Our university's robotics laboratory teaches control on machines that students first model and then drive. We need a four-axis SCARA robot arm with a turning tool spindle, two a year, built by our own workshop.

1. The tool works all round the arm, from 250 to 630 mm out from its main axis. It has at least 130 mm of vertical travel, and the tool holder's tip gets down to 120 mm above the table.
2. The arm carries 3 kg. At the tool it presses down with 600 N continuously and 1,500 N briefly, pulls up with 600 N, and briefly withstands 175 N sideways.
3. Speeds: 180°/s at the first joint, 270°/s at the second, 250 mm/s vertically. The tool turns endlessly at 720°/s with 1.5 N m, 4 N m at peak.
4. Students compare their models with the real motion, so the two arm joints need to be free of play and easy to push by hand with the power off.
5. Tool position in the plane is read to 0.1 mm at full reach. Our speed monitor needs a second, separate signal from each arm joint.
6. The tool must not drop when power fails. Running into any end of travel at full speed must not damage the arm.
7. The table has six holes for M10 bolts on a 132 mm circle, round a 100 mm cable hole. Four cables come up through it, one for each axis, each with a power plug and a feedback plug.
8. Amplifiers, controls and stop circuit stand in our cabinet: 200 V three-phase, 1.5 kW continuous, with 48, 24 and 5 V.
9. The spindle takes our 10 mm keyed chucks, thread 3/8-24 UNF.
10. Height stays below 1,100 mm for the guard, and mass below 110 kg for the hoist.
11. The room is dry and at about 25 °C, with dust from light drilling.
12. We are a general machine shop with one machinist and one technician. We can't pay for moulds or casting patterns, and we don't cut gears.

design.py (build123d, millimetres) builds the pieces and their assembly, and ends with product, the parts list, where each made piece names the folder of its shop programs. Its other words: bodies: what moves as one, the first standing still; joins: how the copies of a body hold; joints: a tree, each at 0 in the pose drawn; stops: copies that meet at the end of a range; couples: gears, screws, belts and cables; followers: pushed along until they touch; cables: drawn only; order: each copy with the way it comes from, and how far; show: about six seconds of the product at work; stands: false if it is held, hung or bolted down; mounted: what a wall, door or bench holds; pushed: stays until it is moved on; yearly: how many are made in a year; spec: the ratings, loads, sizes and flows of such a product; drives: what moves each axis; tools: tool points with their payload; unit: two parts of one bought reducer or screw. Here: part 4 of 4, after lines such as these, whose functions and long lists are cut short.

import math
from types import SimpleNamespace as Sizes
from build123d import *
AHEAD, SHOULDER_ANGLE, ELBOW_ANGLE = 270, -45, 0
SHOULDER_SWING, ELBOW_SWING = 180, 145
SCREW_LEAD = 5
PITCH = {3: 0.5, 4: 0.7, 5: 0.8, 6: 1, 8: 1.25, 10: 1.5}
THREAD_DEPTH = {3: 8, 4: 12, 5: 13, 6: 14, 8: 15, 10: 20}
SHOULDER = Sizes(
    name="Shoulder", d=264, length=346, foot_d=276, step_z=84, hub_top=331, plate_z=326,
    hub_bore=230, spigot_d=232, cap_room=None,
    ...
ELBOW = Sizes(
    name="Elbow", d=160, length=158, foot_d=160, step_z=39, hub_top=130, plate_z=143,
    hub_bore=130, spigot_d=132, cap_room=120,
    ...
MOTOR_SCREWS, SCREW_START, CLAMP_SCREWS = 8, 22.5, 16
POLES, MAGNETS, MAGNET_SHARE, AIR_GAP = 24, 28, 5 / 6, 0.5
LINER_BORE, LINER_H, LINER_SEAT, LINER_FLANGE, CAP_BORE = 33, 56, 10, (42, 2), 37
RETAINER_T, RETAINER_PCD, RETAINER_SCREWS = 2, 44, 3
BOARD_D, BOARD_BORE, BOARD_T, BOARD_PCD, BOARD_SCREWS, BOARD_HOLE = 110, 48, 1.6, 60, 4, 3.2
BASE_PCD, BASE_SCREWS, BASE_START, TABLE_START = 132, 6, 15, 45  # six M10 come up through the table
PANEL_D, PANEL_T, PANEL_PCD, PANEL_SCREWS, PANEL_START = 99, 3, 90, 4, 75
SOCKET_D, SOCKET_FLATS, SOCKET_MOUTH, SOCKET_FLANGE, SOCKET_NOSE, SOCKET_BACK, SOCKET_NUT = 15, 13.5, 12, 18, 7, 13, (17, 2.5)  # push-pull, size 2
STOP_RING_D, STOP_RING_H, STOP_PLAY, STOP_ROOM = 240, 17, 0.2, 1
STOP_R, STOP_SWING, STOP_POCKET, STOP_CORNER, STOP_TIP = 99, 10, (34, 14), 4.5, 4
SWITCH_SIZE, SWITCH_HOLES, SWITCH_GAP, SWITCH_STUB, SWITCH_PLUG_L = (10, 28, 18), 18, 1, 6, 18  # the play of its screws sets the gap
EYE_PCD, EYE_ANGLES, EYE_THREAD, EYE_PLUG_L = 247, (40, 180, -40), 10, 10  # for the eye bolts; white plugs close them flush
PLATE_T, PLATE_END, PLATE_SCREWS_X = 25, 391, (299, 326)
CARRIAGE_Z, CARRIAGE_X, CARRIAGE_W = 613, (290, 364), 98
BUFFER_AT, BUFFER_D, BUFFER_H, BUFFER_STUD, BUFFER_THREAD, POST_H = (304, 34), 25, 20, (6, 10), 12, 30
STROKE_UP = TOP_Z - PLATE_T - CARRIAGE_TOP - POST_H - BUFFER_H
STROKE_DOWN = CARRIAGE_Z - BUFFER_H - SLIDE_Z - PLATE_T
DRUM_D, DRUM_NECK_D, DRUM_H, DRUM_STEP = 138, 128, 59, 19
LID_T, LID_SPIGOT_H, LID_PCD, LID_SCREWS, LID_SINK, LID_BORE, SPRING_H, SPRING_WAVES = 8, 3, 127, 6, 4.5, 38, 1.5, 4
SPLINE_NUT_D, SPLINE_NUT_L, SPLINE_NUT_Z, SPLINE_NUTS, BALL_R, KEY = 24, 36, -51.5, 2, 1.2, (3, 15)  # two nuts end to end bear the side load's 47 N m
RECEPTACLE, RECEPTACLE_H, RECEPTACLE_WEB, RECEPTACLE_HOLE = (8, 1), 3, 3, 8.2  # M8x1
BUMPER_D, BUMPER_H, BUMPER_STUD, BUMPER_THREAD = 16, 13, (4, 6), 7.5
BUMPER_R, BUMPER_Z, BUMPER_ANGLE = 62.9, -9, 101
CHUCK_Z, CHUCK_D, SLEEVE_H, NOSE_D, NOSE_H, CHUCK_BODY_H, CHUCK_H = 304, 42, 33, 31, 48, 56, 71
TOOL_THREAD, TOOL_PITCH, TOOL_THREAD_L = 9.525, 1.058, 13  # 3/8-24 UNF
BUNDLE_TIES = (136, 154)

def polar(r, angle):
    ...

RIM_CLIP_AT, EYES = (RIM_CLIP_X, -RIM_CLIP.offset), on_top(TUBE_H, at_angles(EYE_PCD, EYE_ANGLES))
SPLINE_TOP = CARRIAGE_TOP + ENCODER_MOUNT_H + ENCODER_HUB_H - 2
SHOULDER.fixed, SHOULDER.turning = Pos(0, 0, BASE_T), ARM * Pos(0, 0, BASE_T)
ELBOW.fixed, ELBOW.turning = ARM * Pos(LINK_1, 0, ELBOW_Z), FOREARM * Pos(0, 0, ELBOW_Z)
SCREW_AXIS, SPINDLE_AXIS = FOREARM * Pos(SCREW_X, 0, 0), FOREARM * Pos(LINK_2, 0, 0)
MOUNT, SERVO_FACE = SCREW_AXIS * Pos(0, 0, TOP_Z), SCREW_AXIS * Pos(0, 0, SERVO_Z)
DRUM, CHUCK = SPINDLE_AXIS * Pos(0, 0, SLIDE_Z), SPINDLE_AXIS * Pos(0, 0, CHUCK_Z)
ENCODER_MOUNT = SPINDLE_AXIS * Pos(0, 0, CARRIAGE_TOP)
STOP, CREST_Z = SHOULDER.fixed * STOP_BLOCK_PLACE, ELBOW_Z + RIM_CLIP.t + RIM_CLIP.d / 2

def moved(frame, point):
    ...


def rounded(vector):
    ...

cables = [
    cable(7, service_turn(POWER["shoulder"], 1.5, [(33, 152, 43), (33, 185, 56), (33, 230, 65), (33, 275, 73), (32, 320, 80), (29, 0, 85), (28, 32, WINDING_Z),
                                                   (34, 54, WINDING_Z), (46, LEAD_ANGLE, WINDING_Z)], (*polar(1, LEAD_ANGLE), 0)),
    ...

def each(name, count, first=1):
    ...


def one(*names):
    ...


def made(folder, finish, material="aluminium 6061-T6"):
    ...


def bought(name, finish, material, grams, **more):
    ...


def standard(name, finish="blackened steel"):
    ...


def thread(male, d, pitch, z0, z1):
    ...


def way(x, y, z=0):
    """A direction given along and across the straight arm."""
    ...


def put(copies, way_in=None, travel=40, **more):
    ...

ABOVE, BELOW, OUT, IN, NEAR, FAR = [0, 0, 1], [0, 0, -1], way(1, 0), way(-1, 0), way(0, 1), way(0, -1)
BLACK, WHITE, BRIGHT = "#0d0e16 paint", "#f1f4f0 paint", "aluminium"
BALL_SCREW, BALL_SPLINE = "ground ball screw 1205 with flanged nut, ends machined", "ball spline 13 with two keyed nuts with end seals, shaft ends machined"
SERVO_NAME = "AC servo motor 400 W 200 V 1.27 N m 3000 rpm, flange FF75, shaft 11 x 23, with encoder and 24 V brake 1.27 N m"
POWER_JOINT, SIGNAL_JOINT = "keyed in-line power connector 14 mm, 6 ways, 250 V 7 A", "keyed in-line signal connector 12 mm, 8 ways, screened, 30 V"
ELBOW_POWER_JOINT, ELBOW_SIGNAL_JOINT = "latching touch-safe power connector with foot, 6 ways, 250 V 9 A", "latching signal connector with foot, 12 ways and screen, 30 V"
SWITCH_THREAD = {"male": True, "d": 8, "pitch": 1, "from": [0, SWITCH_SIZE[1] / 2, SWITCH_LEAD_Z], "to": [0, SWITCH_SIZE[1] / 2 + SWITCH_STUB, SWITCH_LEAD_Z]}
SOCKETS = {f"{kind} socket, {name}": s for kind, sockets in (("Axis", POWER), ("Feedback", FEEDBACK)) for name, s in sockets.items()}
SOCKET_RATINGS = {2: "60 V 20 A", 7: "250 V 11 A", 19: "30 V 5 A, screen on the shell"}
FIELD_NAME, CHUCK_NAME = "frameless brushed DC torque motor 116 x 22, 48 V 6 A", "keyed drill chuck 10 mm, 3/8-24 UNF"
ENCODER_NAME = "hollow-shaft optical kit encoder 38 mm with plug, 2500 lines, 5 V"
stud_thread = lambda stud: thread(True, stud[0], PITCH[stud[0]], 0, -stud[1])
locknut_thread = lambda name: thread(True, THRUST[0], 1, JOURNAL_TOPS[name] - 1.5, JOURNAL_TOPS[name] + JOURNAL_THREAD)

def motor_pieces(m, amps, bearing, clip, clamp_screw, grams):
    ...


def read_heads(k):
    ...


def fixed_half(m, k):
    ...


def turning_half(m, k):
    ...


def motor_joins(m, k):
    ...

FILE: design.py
def motor_steps(m, k):
    n, board_set = m.name, lambda name: each(name, BOARD_SCREWS, BOARD_SCREWS * (k - 1) + 1)
    return [
        {"group": f"{n} hub", "steps": [put(one(f"{n} hub")), put(one(f"{n} rotor") + each(f"{n} rotor magnet", MAGNETS), BELOW, m.rotor[1]),
                                        put(one(f"{n} C-ring"), BELOW), *[put([c], BELOW) for c in one("Lug dowel") if m is SHOULDER]]},
        {"group": f"{n} board", "steps": [put([f"Signal board-{k}"]), put([*read_heads(k), f"Board connector-{k}"], ABOVE)]},
        {"group": f"{n} cap", "steps": [put(one(f"{n} hub cap")), put([f"Cap dowel-{k}"], ABOVE), put([f"Index pin-{k}"], BELOW), put([f"Encoder slit disc-{k}"], BELOW),
                                        put([f"Disc retainer-{k}"], BELOW), put(each("Retainer screw, thread lock", RETAINER_SCREWS, RETAINER_SCREWS * (k - 1) + 1), BELOW)]},
        {"group": f"{n} motor", "steps": [
            put(one(f"{n} housing")), *[put([c], ABOVE, m.length) for c in link_earth(3) if m is ELBOW],
            put(one(f"{n} stator core", f"{n} stator winding"), ABOVE, m.length),
            put([f"@{n} hub"], ABOVE, m.length), put(one(f"{n} bearing inner", f"{n} bearing outer"), BELOW, 80),
            put(one(f"{n} inner clamp ring"), BELOW, 50), put(each(f"{n} inner screw, thread lock", CLAMP_SCREWS), BELOW),
            put(one(f"{n} outer clamp ring"), BELOW, 50), put(each(f"{n} outer screw, thread lock", CLAMP_SCREWS), BELOW),
            put([f"Bore liner-{k}"], ABOVE), put(board_set("Board spacer"), ABOVE), put([f"@{n} board"], ABOVE, LINER_H + 10), put(board_set("Board screw"), ABOVE),
            put([f"@{n} cap"], ABOVE, LINER_H), put(each(f"{n} cap screw", MOTOR_SCREWS), ABOVE), put([f"V-ring-{k}"], ABOVE),
            put([f"Home dog-{k}"], way(*polar(1, m.band_dog))), put(one(f"{n} band"), in_place="opened")]}]


def link_screws(first):
    return [put(each("Link screw", 2, first), NEAR), put(each("Link screw", 2, first + 2), FAR)]


def link_earth(k):
    return [f"Link earth {part}-{k}" for part in ("washer", "tag", "screw")]


def thrust_bearing(k):
    return [f"Thrust bearing inner-{k}", f"Thrust bearing outer-{k}"]


def hub_bearing(k):
    return [f"Hub bearing inner-{k}", f"Hub bearing outer-{k}"]


axis_at = lambda frame: {"at": rounded(frame.position), "axis": [0, 0, 1]}
CHUCK_PARTS, TOOL_POINT = one("Chuck body", "Chuck sleeve") + each("Chuck jaw", 3), rounded(moved(CHUCK, (0, 0, -CHUCK_BODY_H)))

product = {
    "name": "NYU direct-drive SCARA robot arm",
    "yearly": 2,
    "pieces": {
        "Base disc": made("base_disc", "#c9d6da paint"),
        "Base screw": standard("ISO10642 M8x20"),
        "Stop block": made("stop_block", "zinc steel", "steel C45"),
        "Stop block screw, thread lock": standard("ISO10642 M8x20"),
        "Stop ring": made("stop_ring", BRIGHT),
        "Stop pad": bought("polyurethane strip 25 x 12, 90 long, 95 Shore A", "#c8962a plastic", "TPU", 32),
        "Connector plate": made("connector_plate", BRIGHT),
        "Connector plate screw": standard("ISO4762 M4x12"),
        **{piece: bought(f"push-pull panel socket size 2, rear-mounted, keys at {' and '.join(map(str, s.keys))} degrees, {s.ways} ways, {SOCKET_RATINGS[s.ways]}",
                         "nickel", "brass C360", 16, threads=[thread(True, SOCKET_D, 1, PANEL_T, -SOCKET_NOSE)]) for piece, s in SOCKETS.items()},
        "Socket nut": bought("jam nut M15x1", "nickel", "brass C360", 1.6, threads=[thread(False, SOCKET_D, 1, 0, SOCKET_NUT[1])]),
        "Grommet": bought("grommet 4 x 7", "black rubber", "rubber NBR", 0.4),
        "Earth stud": standard("ISO4762 M4x12", "zinc steel"),
        "Earth tag": bought("ring terminal M4", "tin", "copper", 1),
        "Earth lock washer": bought("toothed lock washer DIN 6797 M4", "zinc steel", "spring steel", 0.2),
        "Earth nut": standard("ISO4032 M4", "zinc steel"),
        **motor_pieces(SHOULDER, 15, "RB18025UU", "internal circlip DIN 472 240 x 5", "ISO4762", dict(core=15600, magnet=52, winding=7000, rotor=7500, race=1720, clip=370, band=80)),
        **motor_pieces(ELBOW, 10, "RB11012UU", "internal snap ring without lugs for a DIN 472 groove, 135 x 4", "ISO10642", dict(core=2060, magnet=16, winding=860, rotor=960, race=200, clip=85, band=55)),
        "Bore liner": made("bore_liner", BRIGHT),
        "V-ring": bought("V-ring seal V-38A", "black rubber", "rubber NBR", 2.5),
        "Signal board": made("signal_board", "green plastic", "FR4"),
        "Encoder read head": bought("reflective optical encoder read head with LED, lens and image sensor, 32 counts a line, 4.5 to 5.5 V 60 mA, to 105 C", "black plastic", "PBT-GF30", 4),
        "Board connector": bought("JST GH header and plug, 12 ways", "ivory plastic", "PA6", 0.7),
        "Board spacer": bought("spacer 3.2 x 6 x 4", "nickel", "brass C360", 0.7),
        "Board screw": standard("ISO4762 M3x12"),
        "Encoder slit disc": bought("reflective encoder disc 104 x 52 x 2, 3200 etched lines, index at its notch", "stainless steel", "stainless steel 304", 100),
        "Index pin": standard("ISO2338 2x6", "steel"),
        "Disc retainer": made("disc_retainer", "stainless steel", "stainless steel 304"),
        "Retainer screw, thread lock": standard("ISO7380 M3x8"),
        "Home dog": made("home_dog", "zinc steel", "steel C45"),
        "Home switch": bought("inductive proximity switch 10 x 28 x 18, range 2 mm, 24 V 20 mA", "black plastic", "PBT-GF30", 12, threads=[SWITCH_THREAD]),
        "Limit switch": bought("inductive proximity switch 10 x 28 x 18, range 2 mm on all metals, normally closed, 24 V 20 mA", "black plastic", "PBT-GF30", 12, threads=[SWITCH_THREAD]),
        "Switch screw": standard("ISO4762 M3x20"),
        "Switch plug": bought("M8 sensor plug, 3 ways", "brass", "brass C360", 4, threads=[thread(False, 8, 1, 0, SWITCH_STUB + 1)]),
        "Cap dowel": standard("ISO2338 6x12", "steel"),
        "Housing dowel": standard("ISO2338 6x12", "steel"),
        "Lug dowel": standard("ISO2338 6x12", "steel"),
        "Shoulder collar": made("shoulder_collar", WHITE),
        "Shoulder collar screw": standard("ISO4762 M8x30"),
        "Eye plug": bought("nylon blanking screw M10 x 10, slotted", "white plastic", "PA6", 0.8, threads=[thread(True, EYE_THREAD, PITCH[EYE_THREAD], 0, -EYE_PLUG_L)]),
        "First link tube": made("first_tube", WHITE),
        "Link screw": standard("ISO10642 M6x20"),
        "Elbow collar": made("elbow_collar", WHITE),
        "Elbow collar screw": standard("ISO4762 M6x25"),
        "Link earth tag": bought("ring terminal M4", "tin", "copper", 1),
        "Link earth washer": bought("toothed lock washer DIN 6797 M4", "zinc steel", "spring steel", 0.2),
        "Link earth screw": standard("ISO4762 M4x8", "zinc steel"),
        "Harness clip": bought("P-clip for a bundle of 25", "black plastic", "PA6", 2.5),
        "Harness clip screw": standard("ISO4762 M4x12", "zinc steel"),
        "Bundle tie": bought("cable tie 4.8 x 120", "white plastic", "PA6", 0.7, flexible=True),
        "Elbow power socket": bought(ELBOW_POWER_JOINT, "ivory plastic", "PA6", 6),
        "Elbow power plug": bought(ELBOW_POWER_JOINT, "ivory plastic", "PA6", 5),
        "Elbow signal socket": bought(ELBOW_SIGNAL_JOINT, "black plastic", "PA6", 4),
        "Elbow signal plug": bought(ELBOW_SIGNAL_JOINT, "black plastic", "PA6", 3),
        "Elbow socket screw": standard("ISO4762 M4x12"),
        "Cable relief": bought("slit multi-hole cable insert 36 x 12", "black rubber", "rubber NBR", 13),
        "Switch plate": made("switch_plate", "#34465a paint"),
        "Switch plate screw": standard("ISO4762 M4x12"),
        "Second link tube": made("second_tube", WHITE),
        "Link grommet": bought("grommet 17 x 20", "black rubber", "rubber NBR", 1.5),
        "Bracket tongue": made("bracket_tongue", BRIGHT),
        "Tongue dowel": standard("ISO2338 6x12", "steel"),
        "Slide bracket": made("slide_bracket", WHITE),
        "Tongue screw": standard("ISO10642 M8x25"),
        "Bottom plate": made("bottom_plate", BRIGHT),
        "Top plate": made("top_plate", BRIGHT),
        "Plate dowel": standard("ISO2338 6x12", "steel"),
        "Bracket screw": standard("ISO10642 M5x20"),
        "Slide cover": made("slide_cover", WHITE),
        "Slide cover screw": standard("ISO4762 M3x8"),
        "Guide shaft": made("guide_shaft", "chrome", "hardened shaft steel"),  # the stock comes ground and chromed; only its ends are turned
        "Guide screw": standard("ISO4762 M5x16"),
        "Clamp screw, thread lock": standard("ISO4762 M5x25", "zinc steel"),
        "P-clip": bought("P-clip for a cable of 4", "black plastic", "PA6", 0.4),
        "P-clip screw": standard("ISO4762 M3x8"),
        "Spindle receptacle": bought("M8 panel receptacle, rear-mounted, 4 ways in two pairs, 50 V 8 A", "nickel", "brass C360", 6,
                                     threads=[thread(True, *RECEPTACLE, 0, RECEPTACLE_WEB + RECEPTACLE_H + SWITCH_STUB)]),
        "Receptacle nut": bought("jam nut M8x1", "nickel", "brass C360", 1.3, threads=[thread(False, *RECEPTACLE, 0, RECEPTACLE_H)]),
        "Spindle plug": bought("M8 plug, 4 ways in two pairs, 50 V 8 A", "nickel", "brass C360", 4, threads=[thread(False, *RECEPTACLE, 0, SWITCH_STUB + 1)]),
        "Ball screw": bought(BALL_SCREW, "steel", "bearing steel 100Cr6", 225, threads=[locknut_thread(BALL_SCREW)]),
        "Ball nut": bought(BALL_SCREW, "steel", "bearing steel 100Cr6", 110),
        "Foot bearing inner": standard("BEARING 608", "steel"),
        "Foot bearing outer": standard("BEARING 608", "steel"),
        "Thrust bearing inner": bought("angular contact ball bearing 708, 8 x 22 x 7", "steel", "bearing steel 100Cr6", 4),
        "Thrust bearing outer": bought("angular contact ball bearing 708, 8 x 22 x 7", "steel", "bearing steel 100Cr6", 8),
        "Locknut": standard("ISO10511 M8x1", "zinc steel"),
        "Bearing cap": made("bearing_cap", BRIGHT),
        "Bearing cap screw, thread lock": standard("ISO4762 M3x12"),
        "Motor mount": made("motor_mount", BRIGHT),
        "Mount screw": standard("ISO4762 M4x16"),
        "Coupling": bought("bellows clamp coupling 32 x 30, bores 6 and 11, 3 N m", "aluminium", "aluminium 7075-T6", 45),
        "Slide motor case": bought(SERVO_NAME, "#16203a paint", "aluminium 6063-T6", 1300),
        "Slide motor cover": bought(SERVO_NAME, BLACK, "aluminium A380", 450),
        "Slide motor rotor": bought(SERVO_NAME, "steel", "steel C45", 550),
        "Slide motor screw": standard("ISO4762 M5x20", "zinc steel"),
        "Lead plug": bought(POWER_JOINT, "#3f6684 plastic", "PA6", 14),
        "Lead socket": bought(POWER_JOINT, "nickel", "brass C360", 18),
        "Signal plug": bought(SIGNAL_JOINT, "black plastic", "PA6", 10),
        "Signal socket": bought(SIGNAL_JOINT, "nickel", "brass C360", 13),
        "Cable tie": bought("cable tie 4.8 x 300", "white plastic", "PA6", 1.5, flexible=True),
        "Plug tie": bought("cable tie 4.8 x 300", "black plastic", "PA6", 1.5, flexible=True),
        "Carriage": made("carriage", BRIGHT),
        "Linear bushing": bought("PTFE-lined plain linear bearing 12 x 21, 20 MPa, made 40 long with two ring grooves to drawing", "aluminium", "aluminium 6061-T6", 24),
        "Bushing circlip": bought("snap ring without lugs SW 21, 1.2 thick", "blackened steel", "spring steel", 1, flexible=True),
        "Ball nut screw, thread lock": standard("ISO4762 M4x16", "zinc steel"),
        "Buffer post": bought("hexagon standoff M6 x 30, 13 across flats", "zinc steel", "free-cutting steel 11SMnPb30", 34,
                              threads=[stud_thread(BUFFER_STUD), thread(False, BUFFER_STUD[0], PITCH[BUFFER_STUD[0]], POST_H, POST_H - BUFFER_THREAD)]),
        "Buffer": bought("rubber buffer 25 x 20 with M6 stud", "black rubber", "rubber NR", 18, threads=[stud_thread(BUFFER_STUD)]),
        "Encoder mount": made("encoder_mount", BRIGHT),
        "Spindle encoder case": bought(ENCODER_NAME, "black plastic", "aluminium A380", 70),
        "Spindle encoder hub": bought(ENCODER_NAME, "steel", "stainless steel 303", 12),
        "Encoder hub screw, thread lock": standard("ISO4762 M3x8"),
        "Encoder screw": standard("ISO4762 M3x30"),
        "Spindle housing": made("spindle_housing", BLACK),
        "Spindle housing screw": standard("ISO4762 M5x30", "zinc steel"),
        "Elbow bumper": bought("polyurethane buffer 16 x 13 with M4 stud, 95 Shore A", "black rubber", "TPU", 5, threads=[stud_thread(BUMPER_STUD)]),
        "Spindle cover": made("spindle_cover", BLACK),
        "Spindle cover screw": standard("ISO4762 M4x12"),
        "Spindle field ring": bought(FIELD_NAME, "steel", "mild steel S235", 620),
        "Field screw, thread lock": standard("ISO4762 M3x40"),
        "Spindle brush ring": bought(FIELD_NAME, "#6b4a2b plastic", "phenolic laminate", 35),
        "Suppression capacitor": bought("film capacitor 100 nF 100 V", "#c0281e plastic", "PBT-GF30", 0.2),
        "Spindle armature": bought(FIELD_NAME, "copper", "electrical steel M270-35A", 700),
        "Armature screw, thread lock": standard("ISO4762 M4x12"),
        "Rotor hub": made("rotor_hub", "steel", "steel C45"),
        "Hub bearing inner": bought("ball bearing 6807-2Z, 35 x 47 x 7", "steel", "bearing steel 100Cr6", 11),
        "Hub bearing outer": bought("ball bearing 6807-2Z, 35 x 47 x 7", "steel", "bearing steel 100Cr6", 18),
        "Wave spring": bought(f"wave spring 46.5 x 42 x 0.5, {SPRING_WAVES} waves, free height 3, 110 N at 1.5", "steel", "spring steel", 1.5, flexible=True),
        "Spline nut": bought(BALL_SPLINE, "steel", "bearing steel 100Cr6", 60),
        "Key": bought("parallel key DIN 6885 3 x 3 x 15", "steel", "steel C45", 1),
        "Spline circlip": bought("retaining ring DIN 472 24 x 1.2", "blackened steel", "spring steel", 1.4, flexible=True),
        "Spline shaft": bought(BALL_SPLINE, "chrome", "bearing steel 100Cr6", 340,
                               threads=[thread(False, 3, PITCH[3], SPLINE_TOP, SPLINE_TOP - THREAD_DEPTH[3]), locknut_thread(BALL_SPLINE),
                                        thread(True, TOOL_THREAD, TOOL_PITCH, CHUCK_Z, CHUCK_Z - TOOL_THREAD_L)]),
        "Chuck body": bought(CHUCK_NAME, "steel", "steel C45", 220, threads=[thread(False, TOOL_THREAD, TOOL_PITCH, 0, -TOOL_THREAD_L - 3)]),
        "Chuck sleeve": bought(CHUCK_NAME, "steel", "steel C45", 130),
        "Chuck jaw": bought(CHUCK_NAME, "steel", "tool steel O1", 6),
    },
    "bodies": {
        "base": one("Base disc"),
        "stop ring": one("Stop ring") + each("Stop pad", 2),
        "first link": turning_half(SHOULDER, 1) + fixed_half(ELBOW, 2) + each("Shoulder collar screw", MOTOR_SCREWS) + each("Link screw", 8)
        + one("Shoulder collar", "First link tube", "Elbow collar", "Housing dowel", "Lug dowel", "Switch plate") + each("Elbow collar screw", MOTOR_SCREWS)
        + each("Eye plug", len(EYES)) + each("Bundle tie", len(BUNDLE_TIES))
        + each("Switch plate screw", 4) + ["Home switch-2", "Switch plug-2", "Cable relief-2"] + each("Switch screw", 2, 3) + link_earth(1) + link_earth(3)
        + one("Harness clip", "Harness clip screw", "Elbow power socket", "Elbow power plug", "Elbow signal socket", "Elbow signal plug") + each("Elbow socket screw", 2),
        "second link": turning_half(ELBOW, 2) + ["Elbow collar-2", "Cable relief-3"] + link_earth(2) + each("Elbow collar screw", MOTOR_SCREWS, 9) + each("Link screw", 8, 9)
        + one("Second link tube", "Link grommet", "Bracket tongue", "Slide bracket", "Bottom plate", "Top plate", "Foot bearing outer", "Bearing cap", "Motor mount", "Slide motor case",
              "Slide motor cover", "Cable tie", "Plug tie", "Spindle housing", "Spindle cover", "Spindle field ring", "Spindle brush ring", "Wave spring",
              "P-clip", "P-clip screw", "Spindle receptacle", "Receptacle nut", "Spindle plug", "Suppression capacitor", "Lead plug", "Lead socket", "Signal plug", "Signal socket")
        + [c for name in ("Tongue dowel", "Guide shaft", "Guide screw", "Clamp screw, thread lock", "Thrust bearing outer", "Limit switch", "Elbow bumper", "Hub bearing outer") for c in each(name, 2)]
        + [c for name in ("Tongue screw", "Plate dowel", "Bearing cap screw, thread lock", "Mount screw", "Slide motor screw", "Spindle housing screw", "Field screw, thread lock") for c in each(name, 4)]
        + each("Bracket screw", 8) + one("Slide cover") + each("Slide cover screw", 4) + each("Spindle cover screw", LID_SCREWS) + each("Switch screw", 4, 5) + each("Switch plug", 2, 3),
        "ball screw": one("Ball screw", "Foot bearing inner", "Locknut", "Coupling", "Slide motor rotor") + each("Thrust bearing inner", 2),
        "carriage": one("Carriage", "Ball nut", "Buffer post", "Encoder mount", "Spindle encoder case") + each("Linear bushing", 2) + each("Bushing circlip", 4)
        + each("Ball nut screw, thread lock", 4) + each("Buffer", 2) + each("Encoder screw", 2) + each("Thrust bearing outer", 2, 3) + each("Bearing cap screw, thread lock", 4, 5),
        "spindle": one("Spline shaft", "Spindle encoder hub", "Encoder hub screw, thread lock") + ["Locknut-2"] + each("Thrust bearing inner", 2, 3) + CHUCK_PARTS,
        "spindle rotor": one("Rotor hub", "Spindle armature") + each("Spline nut", SPLINE_NUTS) + each("Key", SPLINE_NUTS)
        + each("Armature screw, thread lock", 4) + each("Hub bearing inner", 2) + each("Spline circlip", 2),
    },
    "joins": motor_joins(SHOULDER, 1) + motor_joins(ELBOW, 2) + [
        ["Grommet-1", "Connector plate-1", "snap"], ["Link grommet-1", "Second link tube-1", "snap"], ["Housing dowel-1", "Elbow housing-1", "press"],
        ["Lug dowel-1", "Shoulder hub-1", "press"], *[[c, "Stop ring-1", "glue"] for c in each("Stop pad", 2)], *[[c, "Bracket tongue-1", "press"] for c in each("Tongue dowel", 2)],
        *[[c, "Bottom plate-1", "press"] for c in each("Plate dowel", 2)], *[[c, "Top plate-1", "press"] for c in each("Plate dowel", 2, 3)],
        *[[c, "Top plate-1", "clamp"] for c in each("Guide shaft", 2)],
        ["Foot bearing inner-1", "Ball screw-1", "press"],
        ["Coupling-1", "Ball screw-1", "clamp"], ["Coupling-1", "Slide motor rotor-1", "clamp"], ["Cable tie-1", "Slide motor case-1", "tie"],
        *[["Plug tie-1", c, "tie"] for c in one("Slide motor cover", "Lead plug", "Signal plug")],
        *[[f"Bushing circlip-{k}", f"Linear bushing-{2 - k % 2}", "snap"] for k in range(1, 5)],
        ["Suppression capacitor-1", "Spindle brush ring-1", "solder"],
        *[[c, holder, "press"] for c, holder in zip(each("Cable relief", 3), ["Shoulder housing-1", *each("Elbow collar", 2)])],
        *[[c, "Rotor hub-1", "press"] for c in each("Hub bearing inner", 2)], *[[c, "Rotor hub-1", "snap"] for c in each("Spline circlip", 2)],
    ],
    "joints": [
        {"name": "shoulder", "type": "hinge", "on": "base", "moves": "first link", **axis_at(SHOULDER.fixed * Pos(0, 0, SHOULDER.bearing_z + SHOULDER.bearing[2] / 2)),
         "range": [-SHOULDER_SWING - SHOULDER_ANGLE, SHOULDER_SWING - SHOULDER_ANGLE]},
        {"name": "elbow", "type": "hinge", "on": "first link", "moves": "second link", **axis_at(ELBOW.fixed * Pos(0, 0, ELBOW.bearing_z + ELBOW.bearing[2] / 2)),
         "range": [-ELBOW_SWING - ELBOW_ANGLE, ELBOW_SWING - ELBOW_ANGLE]},
        {"name": "slide", "type": "slide", "on": "second link", "moves": "carriage", **axis_at(SPINDLE_AXIS * Pos(0, 0, CARRIAGE_Z + PLATE_T / 2)), "range": [-STROKE_DOWN, STROKE_UP]},
        {"name": "spindle", "type": "hinge", "on": "carriage", "moves": "spindle", **axis_at(ENCODER_MOUNT * Pos(0, 0, -5))},
        {"name": "ball screw", "type": "hinge", "on": "second link", "moves": "ball screw", **axis_at(MOUNT * Pos(0, 0, -5))},
        {"name": "spindle rotor", "type": "hinge", "on": "second link", "moves": "spindle rotor", **axis_at(DRUM * Pos(0, 0, -DRUM_H / 2))},
        {"name": "trailing stop", "type": "hinge", "on": "base", "moves": "stop ring", **axis_at(STOP * Pos(0, 0, STOP_RING_H / 2)), "range": [-STOP_SWING, STOP_SWING]},
    ],
    "followers": [{"joint": "trailing stop", "between": ["Stop ring-1", "Shoulder outer clamp ring-1"], "pushed": True}],
    "couples": [
        {"follows": "ball screw", "drive": "slide", "ratio": -360 / SCREW_LEAD, "between": ["Ball screw-1", "Ball nut-1"], "unit": True},
        {"follows": "spindle rotor", "drive": "spindle", "ratio": 1, "between": ["Spline nut-1", "Spline shaft-1"], "unit": True},
    ],
    "stops": [
        {"joint": "slide", "at": STROKE_UP, "between": ["Buffer-1", "Top plate-1"]}, {"joint": "slide", "at": -STROKE_DOWN, "between": ["Buffer-2", "Bottom plate-1"]},
        {"joint": "elbow", "at": ELBOW_SWING - ELBOW_ANGLE, "between": ["Elbow bumper-1", "Shoulder collar-1"]},
        {"joint": "elbow", "at": -ELBOW_SWING - ELBOW_ANGLE, "between": ["Elbow bumper-2", "Shoulder collar-1"]},
        {"joint": "trailing stop", "at": STOP_SWING, "between": ["Stop pad-1", "Stop block-1"]},
        {"joint": "trailing stop", "at": -STOP_SWING, "between": ["Stop pad-2", "Stop block-1"]},
    ],
    "drives": [
        {"joint": "shoulder", "by": ["Shoulder stator winding-1", "Shoulder rotor-1"], "rated": 130, "peak": 200, "speed": 180, "brake": False},
        {"joint": "elbow", "by": ["Elbow stator winding-1", "Elbow rotor-1"], "rated": 30, "peak": 60, "speed": 270, "brake": False},
        {"joint": "slide", "by": ["Slide motor case-1", "Slide motor rotor-1"], "rated": 600, "peak": 1500, "speed": 250, "brake": True},
        {"joint": "spindle", "by": ["Spindle field ring-1", "Spindle armature-1"], "rated": 1.5, "peak": 4, "speed": 720, "brake": False},
    ],
    "tools": [{"on": "Chuck body-1", "at": TOOL_POINT, "payload_kg": 3}],
    "cables": cables,
    "order": [
        *motor_steps(SHOULDER, 1), *motor_steps(ELBOW, 2),
        {"group": "panel", "steps": [
            put(one("Connector plate")), put(one("Grommet"), ABOVE), put(one("Earth stud"), BELOW), put(one("Earth lock washer"), ABOVE), put(one("Earth tag"), ABOVE),
            put(one("Earth nut"), ABOVE), put(one(*SOCKETS), ABOVE), put(each("Socket nut", len(SOCKETS)), BELOW)]},
        {"group": "stop ring", "steps": [put(one("Stop ring")), put(each("Stop pad", 2), BELOW)]},
        {"group": "disc", "steps": [put(one("Base disc")), put(one("Stop block"), ABOVE), put(each("Stop block screw, thread lock", 2), BELOW), put(["@stop ring"], ABOVE)]},
        {"group": "first link", "steps": [
            put(one("First link tube")), put(one("Shoulder collar"), IN), *link_screws(1), put(one("Elbow collar"), OUT), *link_screws(5),
            put(one("Switch plate"), ABOVE), put(each("Switch plate screw", 4), ABOVE), put(["Home switch-2"], ABOVE), put(each("Switch screw", 2, 3), ABOVE),
            put(["Switch plug-2"], NEAR), put(["Cable relief-2"], OUT, 50), *[put([c], BELOW, 80) for c in link_earth(1)]]},
        {"group": "second link", "steps": [
            put(one("Second link tube")), put(one("Link grommet"), ABOVE), put(["Elbow collar-2"], IN), *link_screws(9), put(one("Bracket tongue"), OUT), *link_screws(13),
            put(each("Tongue dowel", 2), OUT), put(one("Slide bracket"), OUT), put(each("Tongue screw", 4), OUT, 80),
            put(each("Limit switch", 2), OUT, 80), put(each("Switch screw", 4, 5), OUT, 80), put(each("Switch plug", 2, 3), ABOVE, 20),
            put(["Cable relief-3"], IN, 50), *[put([c], ABOVE, 80) for c in link_earth(2)]]},
        {"group": "spindle rotor", "steps": [
            put(one("Rotor hub")), put(["Spline circlip-2"], ABOVE), put(one("Spindle armature"), BELOW), put(each("Armature screw, thread lock", 4), BELOW),
            put(hub_bearing(1), ABOVE, 50), put(hub_bearing(2), BELOW)]},
        {"group": "field", "steps": [put(one("Spindle field ring", "Spindle brush ring")), put(one("Suppression capacitor"), ABOVE)]},
        {"group": "spindle motor", "steps": [
            put(one("Spindle housing")), put(["@field"], BELOW, 50), put(each("Field screw, thread lock", 4), BELOW, 60), put(["@spindle rotor"], BELOW, 90),
            put(one("Wave spring"), BELOW), put(one("Spindle cover"), BELOW), put(each("Spindle cover screw", LID_SCREWS), BELOW),
            put(["Elbow bumper-1"], way(*polar(1, BUMPER_ANGLE))), put(["Elbow bumper-2"], way(*polar(1, -BUMPER_ANGLE)))]},
        {"group": "carriage", "steps": [
            put(one("Carriage")), put(each("Linear bushing", 2), ABOVE), put(each("Bushing circlip", 2), ABOVE), put(each("Bushing circlip", 2, 3), BELOW),
            put(one("Buffer post"), ABOVE), put(["Buffer-1"], ABOVE), put(["Buffer-2"], BELOW), put(thrust_bearing(3), ABOVE), put(thrust_bearing(4), ABOVE),
            put(one("Ball screw", "Ball nut"), ABOVE, 200), put(each("Ball nut screw, thread lock", 4), ABOVE), put(one("Foot bearing inner", "Foot bearing outer"), BELOW)]},
        {"group": "spline", "steps": [put(one("Spline shaft", "Spline nut")), put(["Spline nut-2"], ABOVE, 280), put(each("Key", SPLINE_NUTS), OUT)]},
        {"group": "slide", "steps": [
            put(one("Bottom plate")), put(each("Plate dowel", 2), IN), put(one("P-clip"), ABOVE), put(one("P-clip screw"), ABOVE), put(each("Guide shaft", 2), ABOVE),
            put(each("Guide screw", 2), BELOW), put(["@spindle motor", "Spindle receptacle-1"], BELOW, 50), put(each("Spindle housing screw", 4), ABOVE),
            put(one("Receptacle nut"), ABOVE), put(["@carriage"], ABOVE, 300),
            put(["@spline"], BELOW, 320), put(["Spline circlip-1"], BELOW, 100), put(["Locknut-2"], ABOVE), put(one("Encoder mount"), ABOVE),
            put(each("Bearing cap screw, thread lock", 4, 5), ABOVE), put(one("Spindle encoder case", "Spindle encoder hub"), ABOVE), put(each("Encoder screw", 2) + one("Encoder hub screw, thread lock"), ABOVE),
            put(one("Top plate"), ABOVE, 60), put(each("Plate dowel", 2, 3), IN), put(thrust_bearing(1), ABOVE), put(thrust_bearing(2), ABOVE), put(one("Locknut"), ABOVE),
            put(one("Bearing cap"), ABOVE), put(each("Bearing cap screw, thread lock", 4), ABOVE), {"put": one("Spindle plug"), "path": [way(0, 0, 20), way(0, -50)]}]},
        {"group": "foot", "steps": [
            put(["@Shoulder motor"]), put(one("Cable relief"), BELOW, 130), put(["@panel"], BELOW, 60), put(each("Connector plate screw", PANEL_SCREWS), BELOW, 50), put(["@disc"], BELOW),
            put(each("Base screw", BASE_SCREWS), BELOW), put(one("Home switch"), ABOVE), put(each("Switch screw", 2), ABOVE), put(one("Switch plug"), [-1, 0, 0])]},
        {"group": "elbow", "steps": [put(["@Elbow motor"]), put(one("Housing dowel"), BELOW)]},
        put(["@foot"]), put(["@first link"], ABOVE), put(each("Shoulder collar screw", MOTOR_SCREWS), ABOVE, 100),
        put(one("Harness clip"), ABOVE), put(one("Harness clip screw"), ABOVE), put(each("Bundle tie", len(BUNDLE_TIES)), in_place="tied"),
        put(["@elbow"], ABOVE), put(each("Elbow collar screw", MOTOR_SCREWS), BELOW, 100),
        put(one("Elbow power socket", "Elbow power plug"), BELOW, 80), put(one("Elbow signal socket", "Elbow signal plug"), BELOW, 80), put(each("Elbow socket screw", 2), BELOW, 80),
        put(["@second link"], ABOVE), put(each("Elbow collar screw", MOTOR_SCREWS, 9), ABOVE, 100),
        put(["@slide"], OUT, 100), put(each("Bracket screw", 4), NEAR), put(each("Bracket screw", 4, 5), FAR),
        put(["Clamp screw, thread lock-1"], NEAR), put(["Clamp screw, thread lock-2"], FAR),
        put(one("Motor mount"), ABOVE), put(each("Mount screw", 4), ABOVE, 70), put(one("Coupling"), ABOVE, 50),
        put(one("Slide motor case", "Slide motor cover", "Slide motor rotor"), ABOVE), put(each("Slide motor screw", 4), ABOVE, 190),
        put(one("Lead plug", "Lead socket"), FAR), put(one("Signal plug", "Signal socket"), FAR), put(one("Cable tie", "Plug tie"), in_place="tied"), put(CHUCK_PARTS, BELOW),
        put(one("Slide cover"), OUT, 150), put(each("Slide cover screw", 2), NEAR), put(each("Slide cover screw", 2, 3), FAR),
        put(each("Eye plug", len(EYES)), ABOVE),
    ],
    "show": [
        {"move": {"shoulder": -25, "elbow": 60}, "seconds": 0.9}, {"move": {"slide": -120, "spindle": 360}, "seconds": 0.9}, {"move": {"slide": 10}, "seconds": 0.7},
        {"move": {"shoulder": 110, "elbow": -90}, "seconds": 1.3}, {"move": {"slide": -120, "spindle": 0}, "seconds": 0.9}, {"move": {"slide": 0}, "seconds": 0.7},
        {"move": {"shoulder": 0, "elbow": 0}, "seconds": 1},
    ],
    "stands": False,
    "mounted": ["Base disc-1"],  # the table's bolts only pass the disc, and go into the shoulder housing
    "spec": {"grams": 99000,
             "volts": 200, "watts": 1500,
             "loads": [{"on": "Chuck body-1", "newtons": newtons, "way": direction, "at": TOOL_POINT} for newtons, direction in ((1500, ABOVE), (600, BELOW), (175, NEAR))]},
}
